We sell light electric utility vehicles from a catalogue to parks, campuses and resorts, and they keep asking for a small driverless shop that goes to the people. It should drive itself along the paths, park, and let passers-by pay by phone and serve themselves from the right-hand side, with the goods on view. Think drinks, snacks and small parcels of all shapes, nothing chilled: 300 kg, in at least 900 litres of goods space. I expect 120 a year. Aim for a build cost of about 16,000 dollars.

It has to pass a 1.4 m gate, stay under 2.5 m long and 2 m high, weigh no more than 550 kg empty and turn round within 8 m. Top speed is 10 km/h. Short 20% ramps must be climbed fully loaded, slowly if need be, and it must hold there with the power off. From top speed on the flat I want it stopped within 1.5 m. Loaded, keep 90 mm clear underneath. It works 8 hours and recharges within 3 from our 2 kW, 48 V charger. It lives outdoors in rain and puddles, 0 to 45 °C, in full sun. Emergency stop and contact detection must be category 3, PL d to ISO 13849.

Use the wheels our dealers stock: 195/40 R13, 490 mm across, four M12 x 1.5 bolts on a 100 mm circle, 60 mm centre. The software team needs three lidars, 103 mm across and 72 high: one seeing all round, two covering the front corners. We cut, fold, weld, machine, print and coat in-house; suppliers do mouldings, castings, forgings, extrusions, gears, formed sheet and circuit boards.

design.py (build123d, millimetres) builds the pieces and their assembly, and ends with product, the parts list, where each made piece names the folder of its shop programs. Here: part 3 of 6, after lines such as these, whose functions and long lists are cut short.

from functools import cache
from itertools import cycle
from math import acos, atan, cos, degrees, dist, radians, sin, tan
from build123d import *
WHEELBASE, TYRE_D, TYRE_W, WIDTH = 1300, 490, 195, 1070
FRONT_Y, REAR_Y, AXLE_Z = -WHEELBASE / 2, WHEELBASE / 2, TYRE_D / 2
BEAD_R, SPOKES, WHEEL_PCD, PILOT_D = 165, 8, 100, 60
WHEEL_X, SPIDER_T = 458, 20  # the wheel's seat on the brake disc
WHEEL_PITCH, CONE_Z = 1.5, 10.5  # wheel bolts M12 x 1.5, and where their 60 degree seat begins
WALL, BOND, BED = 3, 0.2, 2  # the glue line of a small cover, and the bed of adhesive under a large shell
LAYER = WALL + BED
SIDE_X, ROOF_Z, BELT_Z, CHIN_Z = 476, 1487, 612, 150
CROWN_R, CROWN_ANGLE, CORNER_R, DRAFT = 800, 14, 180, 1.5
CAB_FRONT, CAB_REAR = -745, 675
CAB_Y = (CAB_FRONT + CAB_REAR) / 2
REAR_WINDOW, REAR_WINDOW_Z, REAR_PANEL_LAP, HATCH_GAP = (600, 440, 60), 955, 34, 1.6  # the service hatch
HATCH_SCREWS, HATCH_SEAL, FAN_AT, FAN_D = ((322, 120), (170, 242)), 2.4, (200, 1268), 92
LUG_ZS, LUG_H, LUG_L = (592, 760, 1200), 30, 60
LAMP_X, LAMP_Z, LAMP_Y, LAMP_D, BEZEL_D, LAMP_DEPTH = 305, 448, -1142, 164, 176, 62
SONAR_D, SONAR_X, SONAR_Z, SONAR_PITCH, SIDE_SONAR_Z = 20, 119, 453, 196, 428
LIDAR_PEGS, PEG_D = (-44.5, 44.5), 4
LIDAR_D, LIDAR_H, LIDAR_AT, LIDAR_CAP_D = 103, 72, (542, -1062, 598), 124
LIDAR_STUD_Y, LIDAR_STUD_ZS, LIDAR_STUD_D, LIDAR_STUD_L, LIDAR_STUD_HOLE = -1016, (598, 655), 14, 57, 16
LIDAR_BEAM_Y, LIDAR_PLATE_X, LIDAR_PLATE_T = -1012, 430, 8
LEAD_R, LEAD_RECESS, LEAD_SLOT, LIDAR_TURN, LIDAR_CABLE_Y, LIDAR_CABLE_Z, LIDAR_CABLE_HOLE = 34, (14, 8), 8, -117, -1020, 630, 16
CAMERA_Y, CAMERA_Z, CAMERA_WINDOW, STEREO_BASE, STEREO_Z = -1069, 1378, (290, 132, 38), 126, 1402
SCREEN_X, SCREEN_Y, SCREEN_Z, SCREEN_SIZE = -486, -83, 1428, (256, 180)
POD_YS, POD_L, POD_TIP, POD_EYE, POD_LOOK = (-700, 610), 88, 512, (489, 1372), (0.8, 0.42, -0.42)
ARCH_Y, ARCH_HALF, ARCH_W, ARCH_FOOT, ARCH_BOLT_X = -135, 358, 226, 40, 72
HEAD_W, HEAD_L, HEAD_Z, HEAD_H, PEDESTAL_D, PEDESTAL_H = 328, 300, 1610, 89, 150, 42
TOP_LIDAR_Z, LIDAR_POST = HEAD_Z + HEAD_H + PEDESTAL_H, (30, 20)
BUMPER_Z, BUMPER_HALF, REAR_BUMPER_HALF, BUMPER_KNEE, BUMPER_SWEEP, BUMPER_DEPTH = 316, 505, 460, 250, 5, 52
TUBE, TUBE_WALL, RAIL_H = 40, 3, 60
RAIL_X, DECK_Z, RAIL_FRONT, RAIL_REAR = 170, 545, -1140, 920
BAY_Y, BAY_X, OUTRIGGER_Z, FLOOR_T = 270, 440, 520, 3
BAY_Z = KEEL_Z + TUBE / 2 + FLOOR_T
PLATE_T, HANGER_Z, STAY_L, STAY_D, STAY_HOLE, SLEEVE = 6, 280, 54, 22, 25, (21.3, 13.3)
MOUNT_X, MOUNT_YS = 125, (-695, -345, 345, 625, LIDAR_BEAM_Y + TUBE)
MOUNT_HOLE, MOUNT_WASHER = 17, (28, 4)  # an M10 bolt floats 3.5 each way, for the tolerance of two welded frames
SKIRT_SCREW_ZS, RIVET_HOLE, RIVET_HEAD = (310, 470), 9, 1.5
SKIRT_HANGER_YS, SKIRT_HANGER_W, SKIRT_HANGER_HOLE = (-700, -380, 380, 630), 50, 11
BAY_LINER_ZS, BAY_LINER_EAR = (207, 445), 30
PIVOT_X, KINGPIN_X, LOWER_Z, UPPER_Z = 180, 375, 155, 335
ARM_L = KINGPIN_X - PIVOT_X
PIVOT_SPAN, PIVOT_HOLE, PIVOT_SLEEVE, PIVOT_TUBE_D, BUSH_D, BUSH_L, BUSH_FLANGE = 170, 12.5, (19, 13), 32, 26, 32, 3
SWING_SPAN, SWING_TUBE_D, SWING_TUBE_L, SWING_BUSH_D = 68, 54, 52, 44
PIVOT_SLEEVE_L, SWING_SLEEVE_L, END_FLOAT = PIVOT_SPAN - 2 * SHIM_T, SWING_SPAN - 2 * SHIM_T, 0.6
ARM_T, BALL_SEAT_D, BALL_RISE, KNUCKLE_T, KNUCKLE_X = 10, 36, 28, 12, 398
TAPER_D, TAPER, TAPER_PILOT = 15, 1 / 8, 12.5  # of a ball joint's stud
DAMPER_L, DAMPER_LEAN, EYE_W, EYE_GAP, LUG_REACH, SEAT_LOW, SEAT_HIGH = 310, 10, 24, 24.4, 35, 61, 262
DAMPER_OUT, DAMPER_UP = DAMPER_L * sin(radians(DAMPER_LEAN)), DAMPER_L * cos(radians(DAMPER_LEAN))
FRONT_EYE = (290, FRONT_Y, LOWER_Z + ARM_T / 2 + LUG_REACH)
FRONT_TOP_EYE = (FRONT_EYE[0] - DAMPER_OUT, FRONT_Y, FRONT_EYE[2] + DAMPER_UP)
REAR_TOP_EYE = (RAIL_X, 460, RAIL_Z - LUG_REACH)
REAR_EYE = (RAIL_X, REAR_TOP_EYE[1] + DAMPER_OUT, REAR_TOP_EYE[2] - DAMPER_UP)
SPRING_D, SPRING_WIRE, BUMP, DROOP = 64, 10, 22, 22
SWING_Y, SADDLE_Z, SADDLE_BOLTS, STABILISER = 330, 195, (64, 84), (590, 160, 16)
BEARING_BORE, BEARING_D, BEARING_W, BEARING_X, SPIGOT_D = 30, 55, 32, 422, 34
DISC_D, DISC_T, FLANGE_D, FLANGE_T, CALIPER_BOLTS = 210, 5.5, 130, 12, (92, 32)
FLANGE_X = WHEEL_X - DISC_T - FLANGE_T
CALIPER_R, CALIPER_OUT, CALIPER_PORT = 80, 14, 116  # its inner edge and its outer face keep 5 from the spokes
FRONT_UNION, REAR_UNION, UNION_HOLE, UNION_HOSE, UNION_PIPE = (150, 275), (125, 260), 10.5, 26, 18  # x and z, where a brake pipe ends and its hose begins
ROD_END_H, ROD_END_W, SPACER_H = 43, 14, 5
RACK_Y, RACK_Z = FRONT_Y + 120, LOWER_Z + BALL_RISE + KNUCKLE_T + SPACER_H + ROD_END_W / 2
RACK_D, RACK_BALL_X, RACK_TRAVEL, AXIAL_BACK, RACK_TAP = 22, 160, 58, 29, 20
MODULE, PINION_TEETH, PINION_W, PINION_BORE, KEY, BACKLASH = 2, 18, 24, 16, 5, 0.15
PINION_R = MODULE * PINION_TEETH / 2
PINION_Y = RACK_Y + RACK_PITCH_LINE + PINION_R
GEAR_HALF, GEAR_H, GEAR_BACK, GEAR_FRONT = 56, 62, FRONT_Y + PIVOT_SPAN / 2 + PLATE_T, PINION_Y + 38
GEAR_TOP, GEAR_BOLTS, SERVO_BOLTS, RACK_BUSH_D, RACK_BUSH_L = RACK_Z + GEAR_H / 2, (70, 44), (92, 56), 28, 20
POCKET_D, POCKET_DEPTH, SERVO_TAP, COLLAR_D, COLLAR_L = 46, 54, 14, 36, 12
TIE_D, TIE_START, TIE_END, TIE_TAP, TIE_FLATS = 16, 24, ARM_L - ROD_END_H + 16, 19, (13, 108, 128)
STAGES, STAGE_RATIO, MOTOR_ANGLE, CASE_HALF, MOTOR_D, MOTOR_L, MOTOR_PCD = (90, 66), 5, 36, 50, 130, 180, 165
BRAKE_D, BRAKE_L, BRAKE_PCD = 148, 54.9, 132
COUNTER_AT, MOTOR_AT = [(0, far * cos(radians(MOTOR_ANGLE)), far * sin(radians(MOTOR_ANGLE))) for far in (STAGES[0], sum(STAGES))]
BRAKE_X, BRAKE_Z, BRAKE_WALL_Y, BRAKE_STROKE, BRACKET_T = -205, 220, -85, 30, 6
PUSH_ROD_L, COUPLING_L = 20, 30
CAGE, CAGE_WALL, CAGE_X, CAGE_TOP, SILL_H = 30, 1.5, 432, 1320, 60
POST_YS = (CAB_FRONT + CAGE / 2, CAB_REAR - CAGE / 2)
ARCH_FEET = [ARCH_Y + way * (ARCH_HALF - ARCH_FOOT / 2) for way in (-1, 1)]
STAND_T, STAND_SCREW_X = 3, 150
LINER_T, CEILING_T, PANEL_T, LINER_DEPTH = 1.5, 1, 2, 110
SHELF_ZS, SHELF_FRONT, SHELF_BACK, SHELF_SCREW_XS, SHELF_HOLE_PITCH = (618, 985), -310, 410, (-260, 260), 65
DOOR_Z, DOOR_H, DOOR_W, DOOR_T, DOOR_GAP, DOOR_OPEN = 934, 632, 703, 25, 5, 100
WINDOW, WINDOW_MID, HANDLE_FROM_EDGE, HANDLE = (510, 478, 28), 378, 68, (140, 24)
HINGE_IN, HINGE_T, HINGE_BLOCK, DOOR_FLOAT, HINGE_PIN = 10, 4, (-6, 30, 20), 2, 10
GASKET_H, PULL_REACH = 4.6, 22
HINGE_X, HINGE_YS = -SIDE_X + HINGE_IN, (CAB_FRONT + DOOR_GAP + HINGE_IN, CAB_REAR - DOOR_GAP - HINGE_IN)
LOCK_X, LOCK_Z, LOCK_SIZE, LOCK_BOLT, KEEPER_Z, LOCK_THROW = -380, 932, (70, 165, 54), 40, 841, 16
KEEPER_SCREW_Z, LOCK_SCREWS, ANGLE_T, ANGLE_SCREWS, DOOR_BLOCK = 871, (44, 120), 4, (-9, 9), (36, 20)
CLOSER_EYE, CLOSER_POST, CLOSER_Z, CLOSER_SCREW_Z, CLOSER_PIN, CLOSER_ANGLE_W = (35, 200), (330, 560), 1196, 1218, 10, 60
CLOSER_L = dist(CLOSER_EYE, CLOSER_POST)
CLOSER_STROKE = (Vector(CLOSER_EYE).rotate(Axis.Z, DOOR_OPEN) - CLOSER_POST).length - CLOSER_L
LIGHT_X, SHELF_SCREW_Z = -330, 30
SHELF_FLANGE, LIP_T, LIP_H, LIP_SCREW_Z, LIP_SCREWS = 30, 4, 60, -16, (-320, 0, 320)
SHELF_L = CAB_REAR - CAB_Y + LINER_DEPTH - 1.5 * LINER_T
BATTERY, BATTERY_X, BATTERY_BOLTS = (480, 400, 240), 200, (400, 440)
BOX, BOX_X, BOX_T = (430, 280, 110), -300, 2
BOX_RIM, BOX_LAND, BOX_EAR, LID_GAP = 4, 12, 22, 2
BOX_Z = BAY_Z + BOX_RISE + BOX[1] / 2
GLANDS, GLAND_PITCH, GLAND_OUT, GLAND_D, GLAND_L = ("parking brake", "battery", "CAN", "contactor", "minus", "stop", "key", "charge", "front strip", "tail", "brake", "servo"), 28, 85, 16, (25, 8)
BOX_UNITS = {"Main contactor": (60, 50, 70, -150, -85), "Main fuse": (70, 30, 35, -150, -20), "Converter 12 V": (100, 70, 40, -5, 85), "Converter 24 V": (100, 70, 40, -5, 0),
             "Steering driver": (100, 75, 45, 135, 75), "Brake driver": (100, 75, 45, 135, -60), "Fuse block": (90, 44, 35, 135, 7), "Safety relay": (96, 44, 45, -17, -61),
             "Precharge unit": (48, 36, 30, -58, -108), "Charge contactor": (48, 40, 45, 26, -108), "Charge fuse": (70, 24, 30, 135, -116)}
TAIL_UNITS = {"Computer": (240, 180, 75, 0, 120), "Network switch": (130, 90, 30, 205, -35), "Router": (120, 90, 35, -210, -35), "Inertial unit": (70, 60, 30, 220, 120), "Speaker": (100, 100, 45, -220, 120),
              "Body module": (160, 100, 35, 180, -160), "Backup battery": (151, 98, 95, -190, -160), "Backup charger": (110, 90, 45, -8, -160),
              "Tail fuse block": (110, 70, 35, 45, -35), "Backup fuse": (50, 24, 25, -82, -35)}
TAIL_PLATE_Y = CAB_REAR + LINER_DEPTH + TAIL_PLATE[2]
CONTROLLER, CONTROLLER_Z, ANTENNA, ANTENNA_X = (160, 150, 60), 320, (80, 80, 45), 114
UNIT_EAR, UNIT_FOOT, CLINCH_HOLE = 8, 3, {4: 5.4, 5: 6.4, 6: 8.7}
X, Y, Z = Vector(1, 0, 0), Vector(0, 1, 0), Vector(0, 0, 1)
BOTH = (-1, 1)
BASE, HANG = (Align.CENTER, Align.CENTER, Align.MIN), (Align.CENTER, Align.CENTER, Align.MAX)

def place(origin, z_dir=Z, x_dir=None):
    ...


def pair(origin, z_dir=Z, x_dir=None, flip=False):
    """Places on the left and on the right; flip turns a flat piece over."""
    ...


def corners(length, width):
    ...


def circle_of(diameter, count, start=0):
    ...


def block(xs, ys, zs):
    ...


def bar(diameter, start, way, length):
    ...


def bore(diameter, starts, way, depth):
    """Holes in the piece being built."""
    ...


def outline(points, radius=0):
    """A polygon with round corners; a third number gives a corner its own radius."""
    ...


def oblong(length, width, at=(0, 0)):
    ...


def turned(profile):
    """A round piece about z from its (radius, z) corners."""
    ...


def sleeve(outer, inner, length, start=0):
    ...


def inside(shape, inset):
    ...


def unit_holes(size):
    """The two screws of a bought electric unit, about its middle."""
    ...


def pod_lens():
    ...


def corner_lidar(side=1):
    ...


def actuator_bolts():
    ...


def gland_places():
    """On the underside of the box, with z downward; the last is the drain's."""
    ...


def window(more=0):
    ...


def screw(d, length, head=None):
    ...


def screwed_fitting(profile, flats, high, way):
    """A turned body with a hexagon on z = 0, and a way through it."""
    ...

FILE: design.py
def make_hose_union():
    """The crimped end of a brake hose; a nut holds it in its plate, and the pipe's own nut screws onto its back."""
    return screwed_fitting([(0, -UNION_PIPE), (5, -UNION_PIPE), (5, 0), (6, 0), (6, UNION_HOSE, 1), (0, UNION_HOSE)], 17, 8, 3.2)


def lock_nut(d, flats, high):
    return screwed_fitting([(0, 0), (flats / 2 - 1, 0), (flats / 2 - 1, high), (0, high)], flats, high, d)


def shoulder_screw(d, length):
    thread, thread_l, head = {6: (5, 9.5, (10, 4.5)), 8: (6, 11, (13, 5.5))}[d]
    with BuildPart() as part:
        add(screw(thread, length + thread_l, head))
        Cylinder(d / 2 - 0.01, length, align=HANG)
    return part.part


def make_rod_end_body():
    with BuildPart() as body:
        Cylinder(13, 10.5)
        add(bar(15, (13, 0, 0), X, ROD_END_H - 13))
        add(bar(10, (8, 0, 0), X, 6))
        bore(10, [(ROD_END_H, 0, 0)], -X, 20)
        Sphere(9.55, mode=Mode.SUBTRACT)
    return body.part


def make_rod_end_ball():
    with BuildPart() as ball:
        Sphere(9.5)
        Box(20, 20, ROD_END_W, mode=Mode.INTERSECT)
        Cylinder(5.02, ROD_END_W, mode=Mode.SUBTRACT)
    return ball.part


def make_axial_joint():
    """z from its ball, away from the rack."""
    with BuildPart() as joint:
        add(turned([(0, -AXIAL_BACK - 16), (6, -AXIAL_BACK - 16), (6, -AXIAL_BACK), (14, -AXIAL_BACK), (14, 2), (11, 5), (0, 5)]))
        add([block((-15, 15), (side * 12, side * 15), (-AXIAL_BACK, -8)) for side in BOTH], mode=Mode.SUBTRACT)  # spanner flats
        Sphere(9.05, mode=Mode.SUBTRACT)
    return joint.part


def make_axial_joint_stud():
    with BuildPart() as stud:
        Sphere(9)
        add(turned([(0, 0), (4.8, 0), (4.8, TIE_START - 8), (7.5, TIE_START - 5), (7.5, TIE_START), (5, TIE_START), (5, TIE_START + 15), (0, TIE_START + 15)]))
    return stud.part


def make_wheel_bolt():
    """z from the small end of its cone."""
    cone = 5 / tan(radians(30))
    with BuildPart() as part:
        add(turned([(0, -28), (6, -28), (6, 0), (6.5, 0), (11.5, cone), (11.5, cone + 2), (0, cone + 2)]))
        with BuildSketch(Plane.XY.offset(cone + 2)):
            RegularPolygon(17 / 2, 6, major_radius=False)
        extrude(amount=10)
    return part.part


# ---------------------------------------------------------------- bought running gear


def make_tyre():
    half = TYRE_W / 2
    side = [(BEAD_R, 70), (BEAD_R, 84), (181, 84), (196, half, 10), (AXLE_Z, half, 34)]
    air = [(AXLE_Z - 14, half - 10, 22), (198, half - 10, 8), (183, 72)]
    mirrored = lambda points: [(p[0], -p[1], *p[2:]) for p in points[::-1]]
    with BuildPart() as tyre:
        add(turned(side + mirrored(side) + mirrored(air) + air))
        add([sleeve(TYRE_D + 2, TYRE_D - 10, 6, z - 3) for z in (-44, -15, 15, 44)], mode=Mode.SUBTRACT)
        sipe = outline([(AXLE_Z - 4, 54), (AXLE_Z + 2, 54), (AXLE_Z + 2, half + 2), (205, half + 2), (205, half - 3), (AXLE_Z - 4, half - 3, 30)])
        cuts = [Solid.extrude((Plane.XZ * sipe).moved(Pos(0, -2.5)), (0, 5, 0))]
        cuts.append(cuts[0].mirror(Plane.XY))
        add([Rot(0, 0, 10 * k) * cut for k in range(36) for cut in cuts], mode=Mode.SUBTRACT)
    return tyre.part


def make_rim():
    return turned([(159, -94), (180, -94), (180, -84), (BEAD_R, -84), (BEAD_R, -55), (153, -40), (153, 40), (BEAD_R, 55), (BEAD_R, 84), (180, 84), (180, 95, 4), (159, 95, 4), (159, 57), (148, 42), (148, -42), (159, -57)])


def make_wheel_centre():
    """z from the wheel's seat."""
    with BuildPart() as spoke:
        extrude(Plane.XZ * outline([(58, 8), (68, 8), (76, 17.5), (128, 30, 80), (160, 58), (160, 74), (120, 42, 120), (70, 26), (58, SPIDER_T)]), amount=12, both=True)
        extrude(outline([(55, -12), (165, -5), (165, 5), (55, 12)]), amount=80, mode=Mode.INTERSECT)
        Cylinder(159, 80, align=BASE, mode=Mode.INTERSECT)
    with BuildPart() as centre:
        add(turned([(PILOT_D / 2 + 0.1, 0), (68, 0), (68, SPIDER_T), (35, SPIDER_T), (33, 28, 4), (0, 28), (0, 25), (PILOT_D / 2 + 0.1, 24)]))
        add([Rot(0, 0, (k + 0.5) * 360 / SPOKES) * spoke.part for k in range(SPOKES)])
        deep = SPIDER_T - CONE_Z
        seat = turned([(0, 0), (6.5, 0), (6.5, CONE_Z), (6.5 + deep * tan(radians(30)), SPIDER_T), (0, SPIDER_T)])
        add([Pos(x, y) * seat for x, y in circle_of(WHEEL_PCD, 4)], mode=Mode.SUBTRACT)
    return centre.part


def make_bearing_inner_ring():
    """Its inner corner is rounded to clear the stub axle's fillet."""
    return turned([(BEARING_BORE / 2, 0, 2.5), (21.5, 0), (21.5, BEARING_W), (BEARING_BORE / 2, BEARING_W)])


def make_caliper():
    seat, (ahead, high) = KNUCKLE_X + KNUCKLE_T, CALIPER_BOLTS
    with BuildPart() as caliper:
        extrude(Plane.YZ.offset(seat) * outline([(-124, -30), (-108, -48), (-CALIPER_R, -48), (-CALIPER_R, 48), (-108, 48), (-124, 30)], 8), amount=WHEEL_X + CALIPER_OUT - seat)
        chamfer(caliper.faces().sort_by(Axis.X)[-1].edges(), 3)
        bore(DISC_D + 4, [(WHEEL_X - DISC_T - 0.2, 0, 0)], X, DISC_T + 0.4)
        bore(8, [(seat, -ahead, z) for z in (-high, high)], X, 18)
    return caliper.part


def make_ball_joint_housing():
    seat = (BALL_SEAT_D + 0.06) / 2  # press fit
    with BuildPart() as housing:
        add(turned([(0, -16), (15, -16), (seat, -9), (21, -9), (21, -ARM_T / 2), (seat, -ARM_T / 2), (seat, ARM_T / 2), (17, ARM_T / 2), (17, 6.85), (seat - 0.1, 6.85), (seat - 0.1, 7.5), (seat - 1, 9), (9.9, 9), (9, 6), (0, 6)]))
        Sphere(11.05, mode=Mode.SUBTRACT)
    return housing.part


def make_ball_joint_boot():
    outer = [(15.5, 9), (16.5, 14), (14, 19), (8.5, 21.5), (8.5, 24)]
    return turned(outer + [(7, 24), (7, 20.5), (13, 18), (15.2, 14), (14, 9)])


def make_ball_joint_stud():
    """The taper ends short of the plate's far face; a key in the tip holds the stud while the nut is run on."""
    radius, end, tip = lambda z: (TAPER_D - TAPER * (z - BALL_RISE)) / 2, BALL_RISE + KNUCKLE_T - 1, BALL_RISE + 31
    with BuildPart() as stud:
        Sphere(11)
        add(turned([(0, 0), (6.5, 0), (6.5, 18), (7, 20), (7, BALL_RISE - 4), (radius(BALL_RISE - 2), BALL_RISE - 2), (radius(end), end), (6, end), (6, tip), (0, tip)]))
        with BuildSketch(Plane.XY.offset(tip)):
            RegularPolygon(2.5, 6, major_radius=False)
        extrude(amount=-6, mode=Mode.SUBTRACT)
    return stud.part


def damper_end(profile, eye):
    """The eye holds its sleeve in a rubber bush, which isn't drawn"""
    with BuildPart() as end:
        add(turned(profile))
        add([bar(28, (0, 3 - EYE_W / 2, eye), Y, EYE_W - 6), bar(16, (0, -EYE_W / 2, eye), Y, EYE_W)])
        bore(10.1, [(0, -EYE_W, eye)], Y, 2 * EYE_W)
    return end.part


def make_damper_body():
    return damper_end([(0, 8), (9, 8), (9, 30), (18, 36), (18, SEAT_LOW - 6), (33, SEAT_LOW - 6), (33, SEAT_LOW), (18, SEAT_LOW), (18, 215), (6.05, 215), (6.05, 170 + DROOP), (14.05, 170 + DROOP), (14.05, 70), (0, 70)], 0)


def make_damper_rod():
    cup = [(6, 222 + BUMP), (15, 222 + BUMP), (15, 215 + BUMP), (18, 215 + BUMP)]
    return damper_end([(0, 150), (14, 150), (14, 170), (6, 170), *cup, (20, SEAT_HIGH), (33, SEAT_HIGH), (33, SEAT_HIGH + 6), (9, SEAT_HIGH + 10), (9, DAMPER_L - 8), (0, DAMPER_L - 8)], DAMPER_L)


def make_bump_stop():
    """It stands out of its cup on the rod, and takes the last of the stroke."""
    return turned([(6, 209 + BUMP), (9, 209 + BUMP), (13, 216 + BUMP), (13, 222 + BUMP), (6, 222 + BUMP)])

def make_road_spring():  # the coils as a plain tube
    return sleeve(SPRING_D, SPRING_D - 2 * SPRING_WIRE, SEAT_HIGH - SEAT_LOW)


def make_axle_housing():
    def case(big, small, half):
        with BuildPart() as part:
            along = Plane((0, 0, 0), x_dir=Vector(MOTOR_AT), z_dir=X)
            extrude(along * outline([(-big, -big - 12, big - 8), (sum(STAGES) + small, -small + 6, small - 12), (sum(STAGES) + small, small - 6, small - 12), (-big, big + 12, big - 8)]), amount=half, both=True)
        return part.part
    pad, motor = SADDLE_Z + KNUCKLE_T - AXLE_Z, Vector(MOTOR_AT)
    with BuildPart() as housing:
        add([case(88, 66, CASE_HALF), bar(60, (-432, 0, 0), X, 864), bar(190, motor + X * (CASE_HALF - 14), X, 14)])
        for side in (-1, 1):
            add(block((side * (RAIL_X - 46), side * (RAIL_X + 46)), (-56, 56), (pad, pad + 12)))
            bore(11, [(side * RAIL_X + x, y, pad) for x, y in corners(*SADDLE_BOLTS)], Z, 12)
            extrude(Plane.YZ.offset(side * (KNUCKLE_X + KNUCKLE_T / 2)) * outline([(0, -28), (0, 28), (-106, 46, 8), (-106, -46, 8)]), amount=KNUCKLE_T / 2, both=True)
            bore(9, [(side * KNUCKLE_X, -CALIPER_BOLTS[0], z) for z in (-CALIPER_BOLTS[1], CALIPER_BOLTS[1])], X * side, KNUCKLE_T)
        add(case(80, 56, CASE_HALF - 12), mode=Mode.SUBTRACT)
        for diameter, start, length in ((25.1, (-440, 0, 0), 880), (40.1, (-390, 0, 0), 780), (16.1, Vector(COUNTER_AT) - X * 47, 94), (15.1, motor - X * 47, 20), (28.1, motor, 60)):
            bore(diameter, [start], X, length)
        bore(8, [motor + Vector(CASE_HALF, y, z) for y, z in circle_of(MOTOR_PCD, 4, 45)], -X, 14)
    return housing.part


def make_differential():  # gears at their pitch circles
    crown = STAGES[0] * STAGE_RATIO / (STAGE_RATIO + 1) - 0.5
    return turned([(12.55, -50), (20, -50), (20, -37.8), (33, -37.8), (33, -32), (crown, -32), (crown, -8), (33, -8), (33, 37.8), (20, 37.8), (20, 50), (12.55, 50), (12.55, 22.2), (26, 22.2), (26, -22.2), (12.55, -22.2)])


def make_countershaft():
    small, big = STAGES[0] / (STAGE_RATIO + 1) - 0.5, STAGES[1] * STAGE_RATIO / (STAGE_RATIO + 1) - 0.5
    return turned([(0, -46.8), (8, -46.8), (8, -34), (small, -34), (small, 4), (big, 4), (big, 24), (8, 24), (8, 46.8), (0, 46.8)])


def spline(start, length):
    return Solid.extrude(Plane.XY.offset(start) * outline(circle_of(19, 6)), Z * length)


def make_input_shaft():
    small = STAGES[1] / (STAGE_RATIO + 1) - 0.5
    with BuildPart() as shaft:
        add(turned([(0, -46.8), (7.5, -46.8), (7.5, 2), (small, 2), (small, 28), (14, 28), (14, 49.8), (0, 49.8)]))
        add(spline(CASE_HALF - 18, 18), mode=Mode.SUBTRACT)
    return shaft.part


def make_half_shaft():
    seat = FLANGE_X + FLANGE_T
    with BuildPart() as shaft:
        add(turned([(0, 6), (16, 6), (24, 16), (24, 22), (12.5, 22), (12.5, 432.2), (24, 432.2), (24, FLANGE_X), (FLANGE_D / 2, FLANGE_X), (FLANGE_D / 2, seat), (PILOT_D / 2, seat), (PILOT_D / 2, seat + 16), (0, seat + 16)]))
        bore(12, [(x, y, FLANGE_X) for x, y in circle_of(WHEEL_PCD, 4)], Z, FLANGE_T)
    return shaft.part


def make_motor_stator():
    with BuildPart() as stator:
        Cylinder(MOTOR_D / 2, MOTOR_L, align=BASE)
        extrude(outline(oblong(142, 142), 14), amount=12)
        add(bar(BRAKE_D, (0, 0, MOTOR_L), -Z, 16))
        add([sleeve(MOTOR_D + 1, MOTOR_D - 10, 6, z) for z in range(30, MOTOR_L - 30, 14)], mode=Mode.SUBTRACT)
        add(block((-25, 25), (55, 80), (20, 80)))  # terminal box
        bore(76, [(0, 0, 22)], Z, MOTOR_L - 44)
        bore(19.1, [(0, 0, 0)], Z, MOTOR_L)
        bore(9, [(x, y, 0) for x, y in circle_of(MOTOR_PCD, 4, 45)], Z, 12)
        bore(6, [(x, y, MOTOR_L) for x, y in circle_of(BRAKE_PCD, 3, 90)], -Z, 16)
    return stator.part


def make_motor_rotor():
    with BuildPart() as rotor:
        add(turned([(0, 0), (9.5, 0), (9.5, 22.2), (15, 22.2), (15, 35), (37, 35), (37, MOTOR_L - 35), (15, MOTOR_L - 35), (15, MOTOR_L - 22.2), (9.5, MOTOR_L - 22.2), (9.5, MOTOR_L), (0, MOTOR_L)]))
        add([spline(-17, 17), spline(MOTOR_L, 24)])
    return rotor.part


def make_parking_brake():
    """The hand release is a yoke with a socket that points down and back; it opens the brake only while it is pulled away from the motor.
    Its lever is kept behind the hatch, and is screwed in from under the rear fascia only to push the vehicle. A strap on it is pulled from the vehicle's left side."""
    rim = BRAKE_D / 2
    with BuildPart() as brake:
        add(turned([(59, 0), (rim, 0), (rim, BRAKE_L, 2), (21.5, BRAKE_L), (21.5, 10.4), (59, 10.4)]))
        bore(6.4, [(x, y, 0) for x, y in circle_of(BRAKE_PCD, 3, 90)], Z, BRAKE_L)
        with Locations(Rot(0, 0, -35)):
            add(sleeve(BRAKE_D + 10, BRAKE_D + 2, 14, 22) & block((-8, 2 * rim), (-2 * rim, 2 * rim), (0, BRAKE_L)))
            add([bar(10, (0, way * (rim - 2), 29), Y * way, 9) for way in BOTH])
            add(bar(14, (rim + 3, 0, 29), X, 18))
            bore(8, [(rim + 21, 0, 29)], -X, 14)
            add(block((rim - 4, rim + 12), (-15, 15), (4, 21)))  # switch, closed only while the yoke is at rest
    return brake.part


def make_parking_brake_disc():
    with BuildPart() as disc:
        add(turned([(0, 0.2), (58, 0.2), (58, 10.2), (21, 10.2), (21, 25), (0, 25)]))
        add(spline(0, 25), mode=Mode.SUBTRACT)
    return disc.part


def make_steering_servo():
    with BuildPart() as servo:
        extrude(outline(oblong(112, 74), 8), amount=8)
        extrude(outline(oblong(72, 74), 8), amount=84)
        add([bar(76, (8, 37, 46), Y, 140), bar(44, (0, 0, 84), Z, 22)])  # motor, absolute encoder
        add(turned([(0, -6), (POCKET_D / 2 - 1, -6), (POCKET_D / 2 - 0.02, -5), (POCKET_D / 2 - 0.02, 0), (0, 0)]))  # pilot
        bore(20.1, [(0, 0, -6)], Z, 82)
        bore(60, [(0, 0, 30)], Z, 24)
        bore(6.6, [(x, y, 0) for x, y in corners(*SERVO_BOLTS)], Z, 8)
    return servo.part


def make_steering_servo_shaft():
    shoulder = PINION_W / 2 - GEAR_H / 2
    end = shoulder - PINION_W + 0.5
    with BuildPart() as shaft:
        add(turned([(3, end), (PINION_BORE / 2 - 0.005, end), (PINION_BORE / 2 - 0.005, shoulder), (10, shoulder), (10, 30.2), (29, 30.2), (29, 53.8), (10, 53.8), (10, 74), (0, 74), (0, end + 14), (3, end + 14)]))
        add(Pos(PINION_BORE / 2 - 3, 0, shoulder - PINION_W / 2) * make_key(), mode=Mode.SUBTRACT)
    return shaft.part


def make_key():
    with BuildPart() as key:
        Box(KEY, KEY, 22, align=(Align.MIN, Align.CENTER, Align.CENTER))
    return key.part


def make_brake_actuator():
    foot = BAY_Z + BRACKET_T - BRAKE_Z
    with BuildPart() as case:
        add([block((-32, 32), (0, 190), (foot, 26)), block((-50, 50), (10, 180), (foot, foot + 6)), bar(56, (0, 60, 50), Y, 130)])
        bore(16.1, [(0, 0, 0)], Y, 110)
        bore(6.6, [(x - BRAKE_X, y, foot) for x, y in actuator_bolts()], Z, 6)
    return case.part


def make_brake_actuator_rod():
    return turned([(0, -110), (8, -110), (8, PUSH_ROD_L), (4, PUSH_ROD_L), (4, PUSH_ROD_L - 16), (0, PUSH_ROD_L - 16)])


def make_rod_coupling():  # the ball and the slide inside it aren't drawn
    return turned([(0, -12), (4, -12), (4, 0), (12, 0), (12, 17), (8, 20), (8, COUPLING_L), (4, COUPLING_L), (4, COUPLING_L - 14), (0, COUPLING_L - 14)])


def make_master_piston():
    reach = PUSH_ROD_L + COUPLING_L + BRAKE_WALL_Y - BRACKET_T
    return turned([(0, reach - 12), (4, reach - 12), (4, reach), (6, reach), (6, 10), (9.5, 10), (9.5, 120 - BRAKE_STROKE), (0, 120 - BRAKE_STROKE)])


def make_master_cylinder():
    with BuildPart() as cylinder:
        extrude(outline(oblong(80, 36), 16), amount=12)
        Cylinder(17, 135, align=BASE)
        extrude(Plane.XZ.offset(-16) * outline(oblong(54, 84, (0, 70)), 12), amount=-60)  # reservoir
        add(bar(34, (0, 76, 70), Y, 12))
        bore(19.1, [(0, 0, 0)], Z, 120)
        bore(8, [(x, 0, 0) for x in (-30, 30)], Z, 12)
    return cylinder.part


# ---------------------------------------------------------------- bought electric parts


def electric_unit(size):
    length, width, high = size[:3]
    with BuildPart() as unit:
        extrude(outline(oblong(length + 4 * UNIT_EAR, min(width, 40)), 4), amount=UNIT_FOOT)
        extrude(outline(oblong(length, width), 4), amount=high)
        if length >= 100:
            add([block((x - 2.5, x + 2.5), (-width, width), (high - 6, high)) for x in range(15 - length // 2, length // 2 - 10, 10)], mode=Mode.SUBTRACT)
        bore(4.5, [(x, y, 0) for x, y in unit_holes(size)], Z, UNIT_FOOT)
    return unit.part


def make_battery():
    with BuildPart() as battery:
        extrude(outline(oblong(*BATTERY[:2]), 12), amount=BATTERY[2])
        extrude(outline(oblong(BATTERY[0], BATTERY_BOLTS[1] + 30), 12), amount=12)
        add([bar(24, (-200, y, BATTERY[2]), Z, 14) for y in (80, 160)])  # terminals
        add(block((BATTERY[0] / 2, BATTERY[0] / 2 + 18), (-70, 70), (150, 170)))  # handle
        bore(8, [(x, y, 0) for x, y in corners(*BATTERY_BOLTS)], Z, 12)
    return battery.part


def make_lidar_base():
    with BuildPart() as base:
        Cylinder(LIDAR_D / 2, 12, align=BASE)
        bore(6, [(0, 0, 0)], Z, 10)
        bore(PEG_D + 0.1, [(x, 0, 0) for x in LIDAR_PEGS], Z, 6)
        bore(LEAD_RECESS[0], [(0, -LEAD_R, 0)], Z, LEAD_RECESS[1])
    return base.part


def make_lidar_window():
    return turned([(0, 12), (LIDAR_D / 2, 12), (LIDAR_D / 2, LIDAR_H - 14), (0, LIDAR_H - 14)])


def make_lidar_top():
    return turned([(0, LIDAR_H - 14), (LIDAR_D / 2, LIDAR_H - 14), (LIDAR_D / 2, LIDAR_H, 2), (0, LIDAR_H)])


def make_headlamp():
    with BuildPart() as lamp:
        add(turned([(0, -LAMP_DEPTH), (64, -LAMP_DEPTH), (LAMP_D / 2, -30), (LAMP_D / 2, -6), (LAMP_D / 2 - 16, -6), (LAMP_D / 2 - 16, -10), (0, -10)]))
        for x, y, r in ((0, 32, 24), (0, -34, 19), (-44, -4, 13), (44, -4, 13)):  # projectors
            add(Pos(x, y, -10) * turned([(0, 0), (r + 4, 0), (r + 4, 5), (r, 5), (r, 2), (r / 2, 8, r), (0, 8)]))
        bore(5, [(0, y, -LAMP_DEPTH) for y in (-50, 50)], Z, 12)
    return lamp.part


def make_halo_ring():
    return turned([(LAMP_D / 2 - 16, -6), (LAMP_D / 2, -6), (LAMP_D / 2, 1, 4), (LAMP_D / 2 - 16, 1, 4)])


def panel_fitting(hole, head, high, deep):
    """A round part that sits in a hole of the skin, with its head on z = 0."""
    return turned([(0, -deep), (hole / 2, -deep), (hole / 2, 0.1), (head / 2, 0.1), (head / 2, high, high / 2), (0, high)])


def make_sonar():
    return turned([(0, -24), (SONAR_D / 2, -24), (SONAR_D / 2, 0.1), (14, 0.1), (13, 3), (8.5, 3), (8, 1.5), (0, 1.5)])


def make_stop_button():
    return turned([(0, -47), (10, -47), (10, -16), (11, -16), (11, 0.1), (14.75, 0.1), (14.75, 11), (11, 11), (11, 20), (20, 22), (20, 37, 8), (0, 39)])


def make_key_switch():
    return turned([(0, -45), (10, -45), (10, -16), (11, -16), (11, 0.1), (15, 0.1), (15, 9, 2), (9.5, 9), (9.5, 11), (0, 11)])


def make_isolator():
    """It comes through the fascia from inside."""
    with BuildPart() as switch:
        add(turned([(0, -48), (21, -48), (21, -WALL - 0.1), (12, -WALL - 0.1), (12, 12), (7, 12), (7, 18), (0, 18)]))
        extrude(Plane.XY.offset(16) * outline(oblong(20, 8), 3), amount=16)
    return switch.part


def make_vent_fan():
    """z out of the skin, y upward; louvres shed the rain. The blades aren't drawn"""
    radius = FAN_D / 2
    with BuildPart() as louvres:
        for y in range(-36, 37, 12):
            extrude(Plane.YZ * outline([(y + 4, -2), (y + 6, -2), (y - 4, 10), (y - 6, 10)]), amount=radius, both=True)
        Cylinder(radius - 2, 20, mode=Mode.INTERSECT)
    with BuildPart() as fan:
        add(turned([(radius - 3, -38), (radius, -38), (radius, -0.15), (radius + 8, -0.15), (radius + 6, 10), (radius - 3, 10)]))
        add([louvres.part, bar(36, (0, 0, -38), Z, 25), block((2 - radius, radius - 2), (-3, 3), (-38, -34))])
    return fan.part


def make_indicator():
    with BuildPart() as lamp:
        extrude(Plane.XY.offset(0.1) * outline(oblong(34, 190), 8), amount=5)
        chamfer(lamp.edges().group_by(Axis.Z)[-1], 2)
    return lamp.part


def make_stereo_camera():
    with BuildPart() as camera:
        extrude(outline(oblong(186, 40), 5), amount=25)
        extrude(outline(oblong(220, 30, (0, 3)), 4), amount=3)
        add([bar(18, (x, 0, 25), Z, 2.5) for x in (-STEREO_BASE / 2, STEREO_BASE / 2)])
        bore(4.5, [(x, 6, 0) for x in (-102, 102)], Z, 3)
    return camera.part


def make_screen_frame():
    """z out of the hood, y upward."""
    width, height = SCREEN_SIZE
    with BuildPart() as frame:
        extrude(outline(oblong(width, height), 10), amount=4)
        extrude(Plane.YZ * outline([(10 - height / 2, 0), (10 - height / 2, -7), (height / 2 - 10, -40), (height / 2 - 10, 0)]), amount=width / 2 - 10, both=True)
        extrude(Plane.YZ * outline([(14 - height / 2, 5), (14 - height / 2, -2), (height / 2 - 14, -34), (height / 2 - 14, 5)]), amount=width / 2 - 14, both=True, mode=Mode.SUBTRACT)
    return frame.part


def make_screen_glass():
    width, height = SCREEN_SIZE
    with BuildPart() as glass:
        extrude(Plane.YZ * outline([(14 - height / 2, 0), (14 - height / 2, -2), (height / 2 - 14, -34), (height / 2 - 14, -32)]), amount=width / 2 - 24, both=True)
    return glass.part


def make_surround_camera():
    with BuildPart() as camera:
        Cylinder(SONAR_D / 2 - 0.05, 8, align=HANG)
        extrude(outline(oblong(54, 36), 8), amount=2)
        add(turned([(0, 2), (8, 2), (8, 5, 2.5), (0, 5)]))
    return camera.part


def slab(length, width, high, radius=2):
    with BuildPart() as part:
        extrude(outline(oblong(length, width), radius), amount=high)
    return part.part


def make_pane():
    with BuildPart() as pane:
        extrude(window(12), amount=4)
    return pane.part


def make_door_pull():
    """A cup behind the skin: its rim lines the slot, and the fingers hook in under its lip, toward the hinge."""
    high, wide = HANDLE
    cup, deep, wall = outline(oblong(wide + PULL_REACH + 4, high + 4, (-PULL_REACH / 2, 0)), 4), DOOR_T - 2 * PANEL_T - 0.5, 1.5
    rim = outline(oblong(wide - 0.4, high - 0.4), 3)
    with BuildPart() as pull:
        extrude(Plane.XY.offset(PANEL_T) * cup, amount=deep)
        extrude(Plane.XY.offset(-1) * rim, amount=PANEL_T + 1)
        extrude(Plane.XY.offset(PANEL_T + wall) * inside(cup, wall), amount=deep - 2 * wall, mode=Mode.SUBTRACT)
        extrude(Plane.XY.offset(-1) * inside(rim, wall), amount=PANEL_T + wall + 1, mode=Mode.SUBTRACT)
    return pull.part


def make_lock_case():
    """z out of the partition, y upward."""
    out, up = (size / 2 for size in LOCK_SCREWS)
    with BuildPart() as case:
        add(slab(*LOCK_SIZE, 4))
        bore(10.1, [(0, -LOCK_SIZE[1] / 2, LOCK_BOLT - LINER_T / 2)], Y, 20)
        bore(14.1, [(0, 20 - LOCK_SIZE[1] / 2, LOCK_BOLT - LINER_T / 2)], Y, 18 + LOCK_THROW)
        bore(4, [(-out, y, 0) for y in (-up, up)], Z, 14)
        bore(4.5, [(out, y, 0) for y in (-up, up)], Z, 6)
        bore(9, [(out, y, 6) for y in (-up, up)], Z, LOCK_SIZE[2])
    return case.part


def make_lock_bolt():
    """z upward from the underside of the case; the taper finds the keeper's slot."""
    return turned([(0, -LOCK_THROW), (2, -LOCK_THROW), (5, 7 - LOCK_THROW), (5, 20), (7, 20), (7, 38), (0, 38)])


def closer_end(profile, eye):
    with BuildPart() as end:
        add(turned(profile))
        add(bar(16, (0, 0.2 - CLOSER_PIN / 2, eye), Y, CLOSER_PIN - 0.4))
        bore(8.1, [(0, -CLOSER_PIN, eye)], Y, 2 * CLOSER_PIN)
    return end.part


def make_closer_body():
    mouth = round(CLOSER_L) - 45
    return closer_end([(0, 5), (4, 5), (4, 26), (11, 28), (11, mouth), (4.05, mouth), (4.05, 60 + CLOSER_STROKE), (8.05, 60 + CLOSER_STROKE), (8.05, 40), (0, 40)], 0)


def make_closer_rod():
    return closer_end([(0, 45), (8, 45), (8, 60), (4, 60), (4, CLOSER_L - 5), (0, CLOSER_L - 5)], CLOSER_L)


# ---------------------------------------------------------------- places; of each pair the left comes first


def at(part, spots):
    return [spot * part for spot in spots]


def on(spots, *shifts):
    """Every shift taken from every place."""
    return [spot * shift for spot in spots for shift in shifts]


def pairs(origins, *ways, **flip):
    return [spot for origin in origins for spot in pair(origin, *ways, **flip)]


def grid(points, z, way=Z):
    return [place((x, y, z), way) for x, y in points]


FLIP = Rot(180, 0, 0)
AXLES, BAY_YS, LUG_OFF = (FRONT_Y, REAR_Y), (-BAY_Y, BAY_Y), EYE_GAP / 2 + PLATE_T / 2
REAR_AXLE = Vector(0, REAR_Y, AXLE_Z)
PIVOTS, SWINGS = pairs([(PIVOT_X, FRONT_Y, z) for z in (LOWER_Z, UPPER_Z)], -Y), pair((RAIL_X, SWING_Y, LOWER_Z), -X, Y)
PIVOT_NUTS = on(PIVOTS, Pos(0, 0, PIVOT_SPAN / 2 + PLATE_T)) + on(SWINGS, Pos(0, 0, SWING_SPAN / 2 + PLATE_T))
SHIMS = [spot for spots, length in ((PIVOTS, PIVOT_SLEEVE_L), (SWINGS, SWING_SLEEVE_L)) for spot in on(spots, Pos(0, 0, length / 2), FLIP * Pos(0, 0, length / 2))]
BALLS = pair((KINGPIN_X, FRONT_Y, LOWER_Z)) + pair((KINGPIN_X, FRONT_Y, UPPER_Z), -Z)
HUBS = on(pairs([(0, y, AXLE_Z) for y in AXLES], X, Y), Rot(0, 0, 180 / SPOKES))
DAMPERS = pair(FRONT_EYE, (-DAMPER_OUT, 0, DAMPER_UP), (DAMPER_UP, 0, DAMPER_OUT)) + pair(REAR_EYE, (0, -DAMPER_OUT, DAMPER_UP), (0, DAMPER_UP, DAMPER_OUT))
EYES = on(DAMPERS[:2], Rot(90, 0, 0)) + on(DAMPERS, Pos(0, 0, DAMPER_L) * Rot(90, 0, 0))
ARM_EYES = on(DAMPERS[2:], Rot(90, 0, 0))
ROD_ENDS = pair((RACK_BALL_X + ARM_L, RACK_Y, RACK_Z), Z, -X)
TIE_RODS, RACK_SIDES = (pair((x, RACK_Y, RACK_Z), X, Z) for x in (RACK_BALL_X, 0))
PINION = place((0, PINION_Y, RACK_Z), Z, -Y)
MOTOR = place(REAR_AXLE + MOTOR_AT + X * CASE_HALF, X, Y)
MASTER = place((BRAKE_X, BRAKE_WALL_Y - BRACKET_T, BRAKE_Z), -Y, X)
CONTROL_BOX = place((BOX_X, 0, BOX_Z), -X, -Y)
LID = CONTROL_BOX * Pos(0, 0, BOX[2] + BOX_RIM + LID_GAP)
CONTROLLER_SEAT = place((0, BAY_Y + TUBE / 2 + BOX_T, CONTROLLER_Z), Y, X)
UNIONS = pair((FRONT_UNION[0], FRONT_Y + PIVOT_SPAN / 2, FRONT_UNION[1]), -Y) + pair((REAR_UNION[0], CONTROLLER_SEAT.position.Y, REAR_UNION[1]), Y)
GLAND_SEATS = on([CONTROL_BOX], *gland_places())
JUNCTION_SEAT = Pos(0, LIDAR_BEAM_Y, DECK_Z + TUBE)
TAIL_SEAT = place((0, TAIL_PLATE_Y, REAR_WINDOW_Z), Y, -X)
STAYS = pair((RAIL_X, RAIL_FRONT, BUMPER_Z), -Y) + pair((RAIL_X, RAIL_REAR, BUMPER_Z), Y)
BUMPERS = [place((0, RAIL_FRONT - STAY_L, BUMPER_Z), Z, -X), Pos(0, RAIL_REAR + STAY_L, BUMPER_Z)]
BAY_LINER_Y = BAY_Y + TUBE / 2 + RIVET_HEAD
SKIRT_BRACKETS = [spot for way in BOTH for z in SKIRT_SCREW_ZS for spot in pair((BAY_X, way * (BAY_LINER_Y + PANEL_T), z), Z * way, X, flip=True)]
BAY_LINER_NUTS = [spot for way in BOTH for z in BAY_LINER_ZS for spot in pair((RAIL_X, way * (BAY_Y + TUBE / 2), z), Y * way)]
SKIRT_HANGER_NUTS = pairs([(CAGE_X, y, DECK_Z) for y in SKIRT_HANGER_YS], -Z)
MOUNTS = pairs([(MOUNT_X, y, DECK_Z) for y in MOUNT_YS], Z, X)
BAY_MIDDLES = [CAB_Y + way * (POST_YS[1] - CAB_Y) / 2 for way in BOTH]
DOORS = [place((-SIDE_X, y - way * (DOOR_W / 2 - HINGE_IN), DOOR_Z), X, Y * -way) for y, way in zip(HINGE_YS, BOTH)]
DOOR_PIVOTS = [place((HINGE_X, y, DOOR_Z + up * DOOR_H / 2), Z * up, X) for y in HINGE_YS for up in BOTH]
DOOR_BUSHES = [pivot * Pos(0, 0, 1 + play) for pivot, play in zip(DOOR_PIVOTS, cycle((0, DOOR_FLOAT)))]
LOCKS = [place((LOCK_X, CAB_Y + way * LINER_T / 2, LOCK_Z), Y * way, X * -way) for way in BOTH]
KEEPERS = [Pos(DOOR_T - SIDE_X, CAB_Y + way * LOCK_BOLT, 0) for way in BOTH]
CLOSER_EYES, CLOSER_POSTS = ([Vector(HINGE_X + x, hinge_y - way * y, CLOSER_Z) for hinge_y, way in zip(HINGE_YS, BOTH)] for x, y in (CLOSER_EYE, CLOSER_POST))
CLOSERS = [place(post - Z * CLOSER_PIN / 2, eye - post, Z.cross(eye - post)) for post, eye in zip(CLOSER_POSTS, CLOSER_EYES)]
DOOR_BLOCKS = [spot for way, eye in zip(BOTH, CLOSER_EYES) for spot in (place((PANEL_T - SIDE_X, CAB_Y + way * LOCK_BOLT, KEEPER_SCREW_Z), X, Z), place((PANEL_T - SIDE_X, eye.Y, CLOSER_SCREW_Z), X, Y))]
SHELVES = [place(((SHELF_FRONT + SHELF_BACK) / 2, CAB_Y + way * (SHELF_L + LINER_T) / 2, z), Z, Y) for way in BOTH for z in SHELF_ZS]
LIPS = on(SHELVES, place((0, (SHELF_BACK - SHELF_FRONT) / 2, 0), Y, -X))
LIP_HOLES = on(LIPS, *[Pos(x, LIP_SCREW_Z) for x in LIP_SCREWS])
ARCH_BOLTS, STAND_BOLTS = ([(x, y) for y in ARCH_FEET for x in (-half, half)] for half in (ARCH_BOLT_X, STAND_SCREW_X))
LINER_YS = (CAB_FRONT - LINER_DEPTH, CAB_REAR + LINER_DEPTH)
LUGS = pairs([(CAGE_X, CAB_FRONT, z) for z in LUG_ZS], -Y, X) + pairs([(CAGE_X, CAB_REAR, z) for z in LUG_ZS], Y, X)
LAMPS = pair((LAMP_X, LAMP_Y, LAMP_Z), -Y, X)
LIDARS = [corner_lidar(1), corner_lidar(-1), Pos(0, ARCH_Y, TOP_LIDAR_Z)]
LIDAR_STUDS = pairs([(LIDAR_PLATE_X, LIDAR_STUD_Y, z) for z in LIDAR_STUD_ZS], X)
EAVES = [Pos(0, CAB_Y) * Rot(0, 0, turn) for turn in (0, 180)]
LEGS = [Pos(0, ARCH_Y, ROOF_Z) * Rot(0, 0, turn) for turn in (0, 180)]
BLISTERS = [Pos(0, y) * Rot(0, 0, turn) for y, turn in zip(POD_YS, (0, 180))]
MIRRORED_BLISTERS = [Pos(0, y) * Rot(0, 0, turn) for y, turn in zip(POD_YS, (180, 0))]
LENSES = on(BLISTERS, pod_lens().location) + on(MIRRORED_BLISTERS, place(pod_lens().origin, *[Vector(v.X, -v.Y, v.Z) for v in (pod_lens().z_dir, pod_lens().x_dir)]))
HEAD = Pos(0, ARCH_Y, HEAD_Z)
STEREO = place((0, CAMERA_Y + 31, STEREO_Z), -Y, X)
SCREEN = place((SCREEN_X, SCREEN_Y, SCREEN_Z), -X, -Y)


def unit_at(seat, size):
    return seat * Pos(*size[3:]) * electric_unit(size)


def shelf_screws(xs, y, toward):
    return [place((x, y, z + SHELF_SCREW_Z), Y * toward) for x in xs for z in SHELF_ZS]


def cheek_spots(out):
    """On the flat sides of the nose, so far outside them."""
    lean = radians(DRAFT)
    return pair((SIDE_X - LAYER + out / cos(lean) + 3 * tan(lean), CAB_FRONT, 0), (-cos(lean), sin(lean), 0), (-sin(lean), -cos(lean), 0), flip=True)


# ---------------------------------------------------------------- the product


def n(name, first=1, last=None, step=1):
    """Names of copies; with a step of two, those of one side."""
    return [f"{name}-{k}" for k in range(first, (last or first) + 1, step)]


def one(*names):
    return [f"{name}-1" for name in names]


def made(material, finish, *names):
    return {name: {"folder": name.lower().replace(" ", "_"), "material": material, "finish": finish} for name in names}


def bought(what, material, finish, **parts):
    """The parts of one unit, each with its grams, and its threads if it has any."""
    listed = {name.replace("_", " "): part if isinstance(part, tuple) else (part,) for name, part in parts.items()}
    return {name: {"bought": what, "material": material, "finish": finish, "grams": grams, **({"threads": rest[0]} if rest else {})} for name, (grams, *rest) in listed.items()}


def standard(what, *names):
    return {name: {"bought": what} for name in names}


def threads(d, starts, way, length, male=False, pitch=None):
    pitch = pitch or {4: 0.7, 5: 0.8, 6: 1, 8: 1.25, 10: 1.5, 12: 1.75, 22: 1.5, 24: 1}[d]
    return [{"male": male, "d": d, "pitch": pitch, "from": list(Vector(p)), "to": list(Vector(p) + way * length)} for p in starts]


def joined(kind, firsts, seconds):
    return [[a, b, kind] for a, b in zip(firsts, cycle(seconds))]


def put(copies, way=None, travel=100):
    return {"put": copies, **({"from": list(way), "travel": travel} if way else {})}


def lead(copies, *moves):
    return {"put": copies, "path": [list(move) for move in moves]}


def poured(*copies):
    return {"put": list(copies), "in_place": "poured"}


def each(copies, ways, travel=100):
    """One step for every copy."""
    return [put([copy], way, travel) for copy, way in zip(copies, cycle(ways))]


def sides(name, first, last, way=X, travel=100):
    """The left copies come from one way, the right ones from the other."""
    return [put(n(name, first + k, last, 2), way * (1 - 2 * k), travel) for k in (0, 1)]


def from_sides(name, first, last, *moves):
    """The copies come in from their own side of the vehicle, and then go these last moves to their places."""
    return [lead(n(name, first + k, last, 2), *moves, X * (1 - 2 * k) * 500) for k in (0, 1)]


def group(name, steps, way=None, travel=100):
    return [{"group": name, "steps": steps}, put(["@" + name], way, travel)]


def axis_of(spot):
    return Plane(spot).z_dir


def hinge(name, on_body, point, axis, **more):
    return {"name": name, "type": "hinge", "on": on_body, "moves": name, "at": list(point), "axis": list(axis), **more}


def slide(name, on_body, point, axis, low, high, **more):
    return {**hinge(name, on_body, point, axis, **more), "type": "slide", "range": [low, high]}


def ball(name, on_body, point, ranges):
    return {**hinge(name, on_body, point, Z), "type": "ball", "range": dict(zip(("tilt", "lean", "turn"), ([-r, r] for r in ranges)))}


def swing(pivot, eye, top):
    """How far an arm drops and rises over its damper's stroke."""
    a, b = dist(pivot, eye), dist(pivot, top)
    angle = lambda length: degrees(acos((a * a + b * b - length * length) / (2 * a * b)))
    return [round(angle(DAMPER_L) - angle(DAMPER_L + stroke), 1) for stroke in (DROOP, -BUMP)]


FRONT_SWING, REAR_SWING = swing((PIVOT_X, FRONT_Y, LOWER_Z), FRONT_EYE, FRONT_TOP_EYE), swing((RAIL_X, SWING_Y, LOWER_Z), REAR_EYE, REAR_TOP_EYE)
PINION_TURN = round(degrees(RACK_TRAVEL / PINION_R))
SIDES, ENDS = {1: "left", 2: "right"}, {1: "front", 2: "rear"}
CORNERS = {1: "left front", 2: "right front", 3: "left rear", 4: "right rear"}
WHITE, SILVER, BLACK, CHASSIS, CAST = "#efeee8 paint", "#c3c5c2 paint", "#17181b paint", "#26282b paint", "aluminium"
WHEEL, AXLE, COIL_OVER = "cast wheel 13 x 6.5J with tyre 195/40 R13", "rear axle gearbox 25:1 with differential", "coil-over damper 310 mm with rubber-bushed eyes and bump stop, spring 55 N/mm up to 1300 N, then 200 N/mm"
CLOSER = "pulling gas strut 80 N, damped, with end stop, as door closer"
BALL_JOINT, SWING_BUSH = "press-in ball joint with boot, taper 1:8, M12 stud with hexagon socket", "solid rubber suspension bush 44 x 64, 50 Shore A, bonded to a steel sleeve for M12"
# Numbers of the last clinch nut and screw in the control box, on the computer plate and on the controller plate, and of the last clinch nut in the end liners
BOX_NUTS = 2 * len(BOX_UNITS)

TAIL_NUTS = BOX_NUTS + 2 * len(TAIL_UNITS)
PLATE_NUTS = TAIL_NUTS + 2
LINER_NUTS = PLATE_NUTS + 8
LIDAR, HEADLAMP, SCREEN_UNIT = "spinning lidar 12 V 9 W, with a 5 mm lead and M8 plug", "LED headlamp with halo ring 12 V 30 W", "touchscreen 10 inch 12 V 8 W"

PIECES = {
    **made("mild steel S235", CHASSIS, "Main rail", "Cross tube", "Outrigger", "Bay beam", "Bay stringer", "Outer post", "Inner post", "Keel", "Bumper hanger", "Bay floor", "Battery rail",
           "Controller plate", "Bulkhead", "Damper tower", "Eye lug", "Swing lug", "Mount tab", "Skirt bracket", "Panel lug", "Hanger sleeve", "Loom plate",
           "Box stand", "Skirt hanger", "Cable guide"),
    **made("aluminium 5052-H32", CHASSIS, "Bay liner", "Splash plate"),
    **made("structural steel S355", CHASSIS, "Pivot tube", "Swing tube", "Lower wishbone", "Upper wishbone", "Knuckle web", "Knuckle ear", "Steering arm", "Mirrored steering arm", "Trailing arm",
           "Axle saddle", "Stabiliser bar", "Brake bracket", "Bumper stay", "Front bumper core", "Rear bumper core"),
    **made("steel C45", "zinc steel", "Hub", "Tie rod", "Rod end spacer", "Lidar stud"),
    **made("stainless steel 420", "stainless steel", "Brake disc"), **made("stainless steel 304", "stainless steel", "Pivot sleeve"),
    **made("alloy steel 42CrMo4", "blackened steel", "Rack", "Pinion"), **made("alloy steel 42CrMo4", CHASSIS, "Stub axle"),
    **made("aluminium 6061-T6", "aluminium", "Gear housing", "Hinge block", "Door block", "Lidar post"),
    **made("mild steel S235", WHITE, "Cage rail", "Floor rail", "Corner post", "Centre post", "Joist", "Roof joist", "Sill strip", "Mount pad", "Hinge bracket", "Arch stand", "Arch hoop", "Lock keeper",
           "Closer angle", "Closer post", "Shelf rib", "Lidar beam", "Lidar plate"),
    **made("steel DC01", "#8d9296 paint", "Control box", "Box end", "Control box lid"), **made("mild steel S235", "#8d9296 paint", "Box rim"),
    **made("aluminium 5052-H32", WHITE, "Cabinet floor", "Ceiling", "End liner", "Partition", "Computer plate", "Header", "Left wall", "Side liner", "Eave angle", "Door skin", "Door liner",
           "Head floor", "Lidar shade"),
    **made("steel DC01", WHITE, "Shelf"), **made("acrylic", "clear", "Shelf lip"),
    **made("aluminium 5052-H32", SILVER, "Cheek"),
    **made("ASA", WHITE, "Roof", "Surround", "Tail shell"),
    **made("ASA", SILVER, "Skirt", "Rear fascia"),
    **made("ASA", BLACK, "Nose band", "Front fascia"),
    **made("acrylic", "#08090c plastic", "Front panel", "Rear panel", "Camera window"),
    **made("ASA", WHITE, "Arch leg", "Arch head", "Screen hood", "Camera blister", "Mirrored camera blister", "Lidar cap", "Camera pod"),
    **made("ASA", BLACK, "Left front flare", "Right front flare", "Lamp bezel"),
    **made("ASA", SILVER, "Left rear flare", "Right rear flare"),
    **made("PA12", WHITE, "Left lidar bracket", "Right lidar bracket"),
    **made("FR4", "green", "Controller board"),
    # A screw without a locking nut goes in with a medium threadlocker, which also seals it
    **standard("ISO4762 M3x6", "Board screw"), **standard("ISO4762 M4x6", "Shelf screw"), **standard("ISO4762 M4x8", "Unit screw", "Lid screw", "Shelf bolt"), **standard("ISO4762 M4x16", "Lock screw"),
    **standard("ISO4762 M5x8", "Box screw"), **standard("ISO4762 M5x12", "Lamp screw"), **standard("ISO4762 M5x16", "Angle screw"), **standard("ISO4762 M6x10", "Lug screw", "Stand screw"),
    **standard("ISO4762 M6x16", "Arch screw", "Lidar screw"), **standard("ISO4762 M6x20", "Actuator screw", "Skirt screw", "Servo screw"), **standard("ISO4762 M6x65", "Parking brake screw"),
    **standard("ISO4762 M6x140", "Post screw"), **standard("ISO4762 M10x35", "Steering arm screw"), **standard("ISO4762 M8x20", "Stud screw"), **standard("ISO7380 M6x20", "Hatch screw"),
    **standard("GLAND M16", "Cable gland"),
    **standard("ISO4017 M6x12", "Pinion bolt"), **standard("ISO4017 M8x16", "Master cylinder bolt"), **standard("ISO4017 M8x20", "Gear bolt"),
    **standard("ISO4017 M8x25", "Motor bolt", "Caliper bolt", "Battery bolt"), **standard("ISO4017 M10x25", "Saddle bolt"),
    **standard("ISO4017 M10x50", "Eye bolt"), **standard("ISO4017 M10x60", "Long eye bolt"),
    **standard("ISO4017 M12x200", "Pivot bolt"), **standard("ISO4017 M12x100", "Swing bolt"),
    **bought("wheel bolt M12 x 1.5 x 28 with 60 degree cone seat, class 10.9", "steel", "zinc steel", Wheel_bolt=(62, threads(12, [(0, 0, 0)], -Z, 28, True, WHEEL_PITCH))),
    **standard("ISO7040 M6", "Closer nut"), **standard("ISO7040 M10", "Eye nut"), **standard("ISO7040 M12", "Pivot nut", "Ball joint nut", "Stay nut"), **standard("ISO7040 M16", "Axle nut"),
    **standard("ISO4035 M10", "Jam nut"), **standard("ISO7089 M12", "Pivot washer", "Ball joint washer"), **standard("NYLON M6", "Hatch washer"),
    **standard("STANDOFF M3x8", "Standoff"), **standard("STANDOFF M4x6", "Lid standoff"),
    **standard("CLINCH M4", "Unit nut"), **standard("CLINCH M5", "Box nut"), **standard("CLINCH M6", "Clinch nut"), **standard("DIN1587 M4", "Shelf nut"),
    **standard("TAPPING 4.2x13", "Camera screw"),
    **bought("blind rivet nut M6, flat head, sheet 0.5-3, steel", "steel", "zinc steel", Rivet_nut=(4.3, threads(6, [(0, 0, -7.5)], -Z, 6.5))),
    **bought("washer ISO 7094, 6.6 x 22 x 2", "steel", "zinc steel", Pinion_washer=5),
    **bought("washer ISO 7093, 6.4 x 18 x 1.6", "steel", "zinc steel", Lidar_washer=3),
    **bought("button head screw M4 x 10 with captive nylon washer 9 x 0.8", "steel", "zinc steel", Lip_screw=(1.3, threads(4, [(0, 0, -0.8)], -Z, 9.2, True))),
    **bought("button head screw M6 x 20 with captive nylon washer 18 x 1.6", "steel", "zinc steel", Hanger_screw=(5.5, threads(6, [(0, 0, -1.6)], -Z, 18.4, True))),
    **bought("button head screw M6 x 20 with captive steel washer 14 x 1.6", "steel", "zinc steel", Liner_screw=(6.5, threads(6, [(0, 0, -1.6)], -Z, 18.4, True))),
    **bought("hexagon screw M10 x 20, class 8.8, with captive hardened washer 28 x 4", "steel", "zinc steel", Mount_bolt=(41, threads(10, [(0, 0, -MOUNT_WASHER[1])], -Z, 20 - MOUNT_WASHER[1], True))),
    **bought("shim washer 13 x 32, from a set of 1 to 3 thick in steps of 0.2", "stainless steel", "stainless steel", Pivot_shim=11),
    **bought("locknut M16 x 1.5, nylon", "PA6", "grey plastic", Gland_nut=(1.4, threads(GLAND_D, [(0, 0, 0)], Z, 5, pitch=1.5))),
    **bought("breather drain M16 x 1.5, nylon, IP66", "PA6", "grey plastic", Box_drain=(5, threads(GLAND_D, [(0, 0, 0)], -Z, GLAND_L[1], True, 1.5))),
    **bought("bulkhead end M10 x 1 of a brake hose to SAE J1401", "steel", "zinc steel", Hose_union=(36, threads(10, [(0, 0, 0)], -Z, UNION_PIPE, True, 1))),
    **bought("bulkhead locknut M10 x 1", "steel", "zinc steel", Union_nut=(6, threads(10, [(0, 0, 0)], Z, 5, pitch=1))),
    **bought("duckbill drain grommet for a 20 hole in 1.5 mm sheet", "rubber EPDM", "black rubber", Floor_drain=4),
    **bought("hardened washer DIN 7349, 17 x 40 x 6", "steel", "blackened steel", Axle_washer=48),
    **bought("shaft circlip DIN 471 36 x 1.75", "spring steel", "blackened steel", Ball_joint_clip=5),
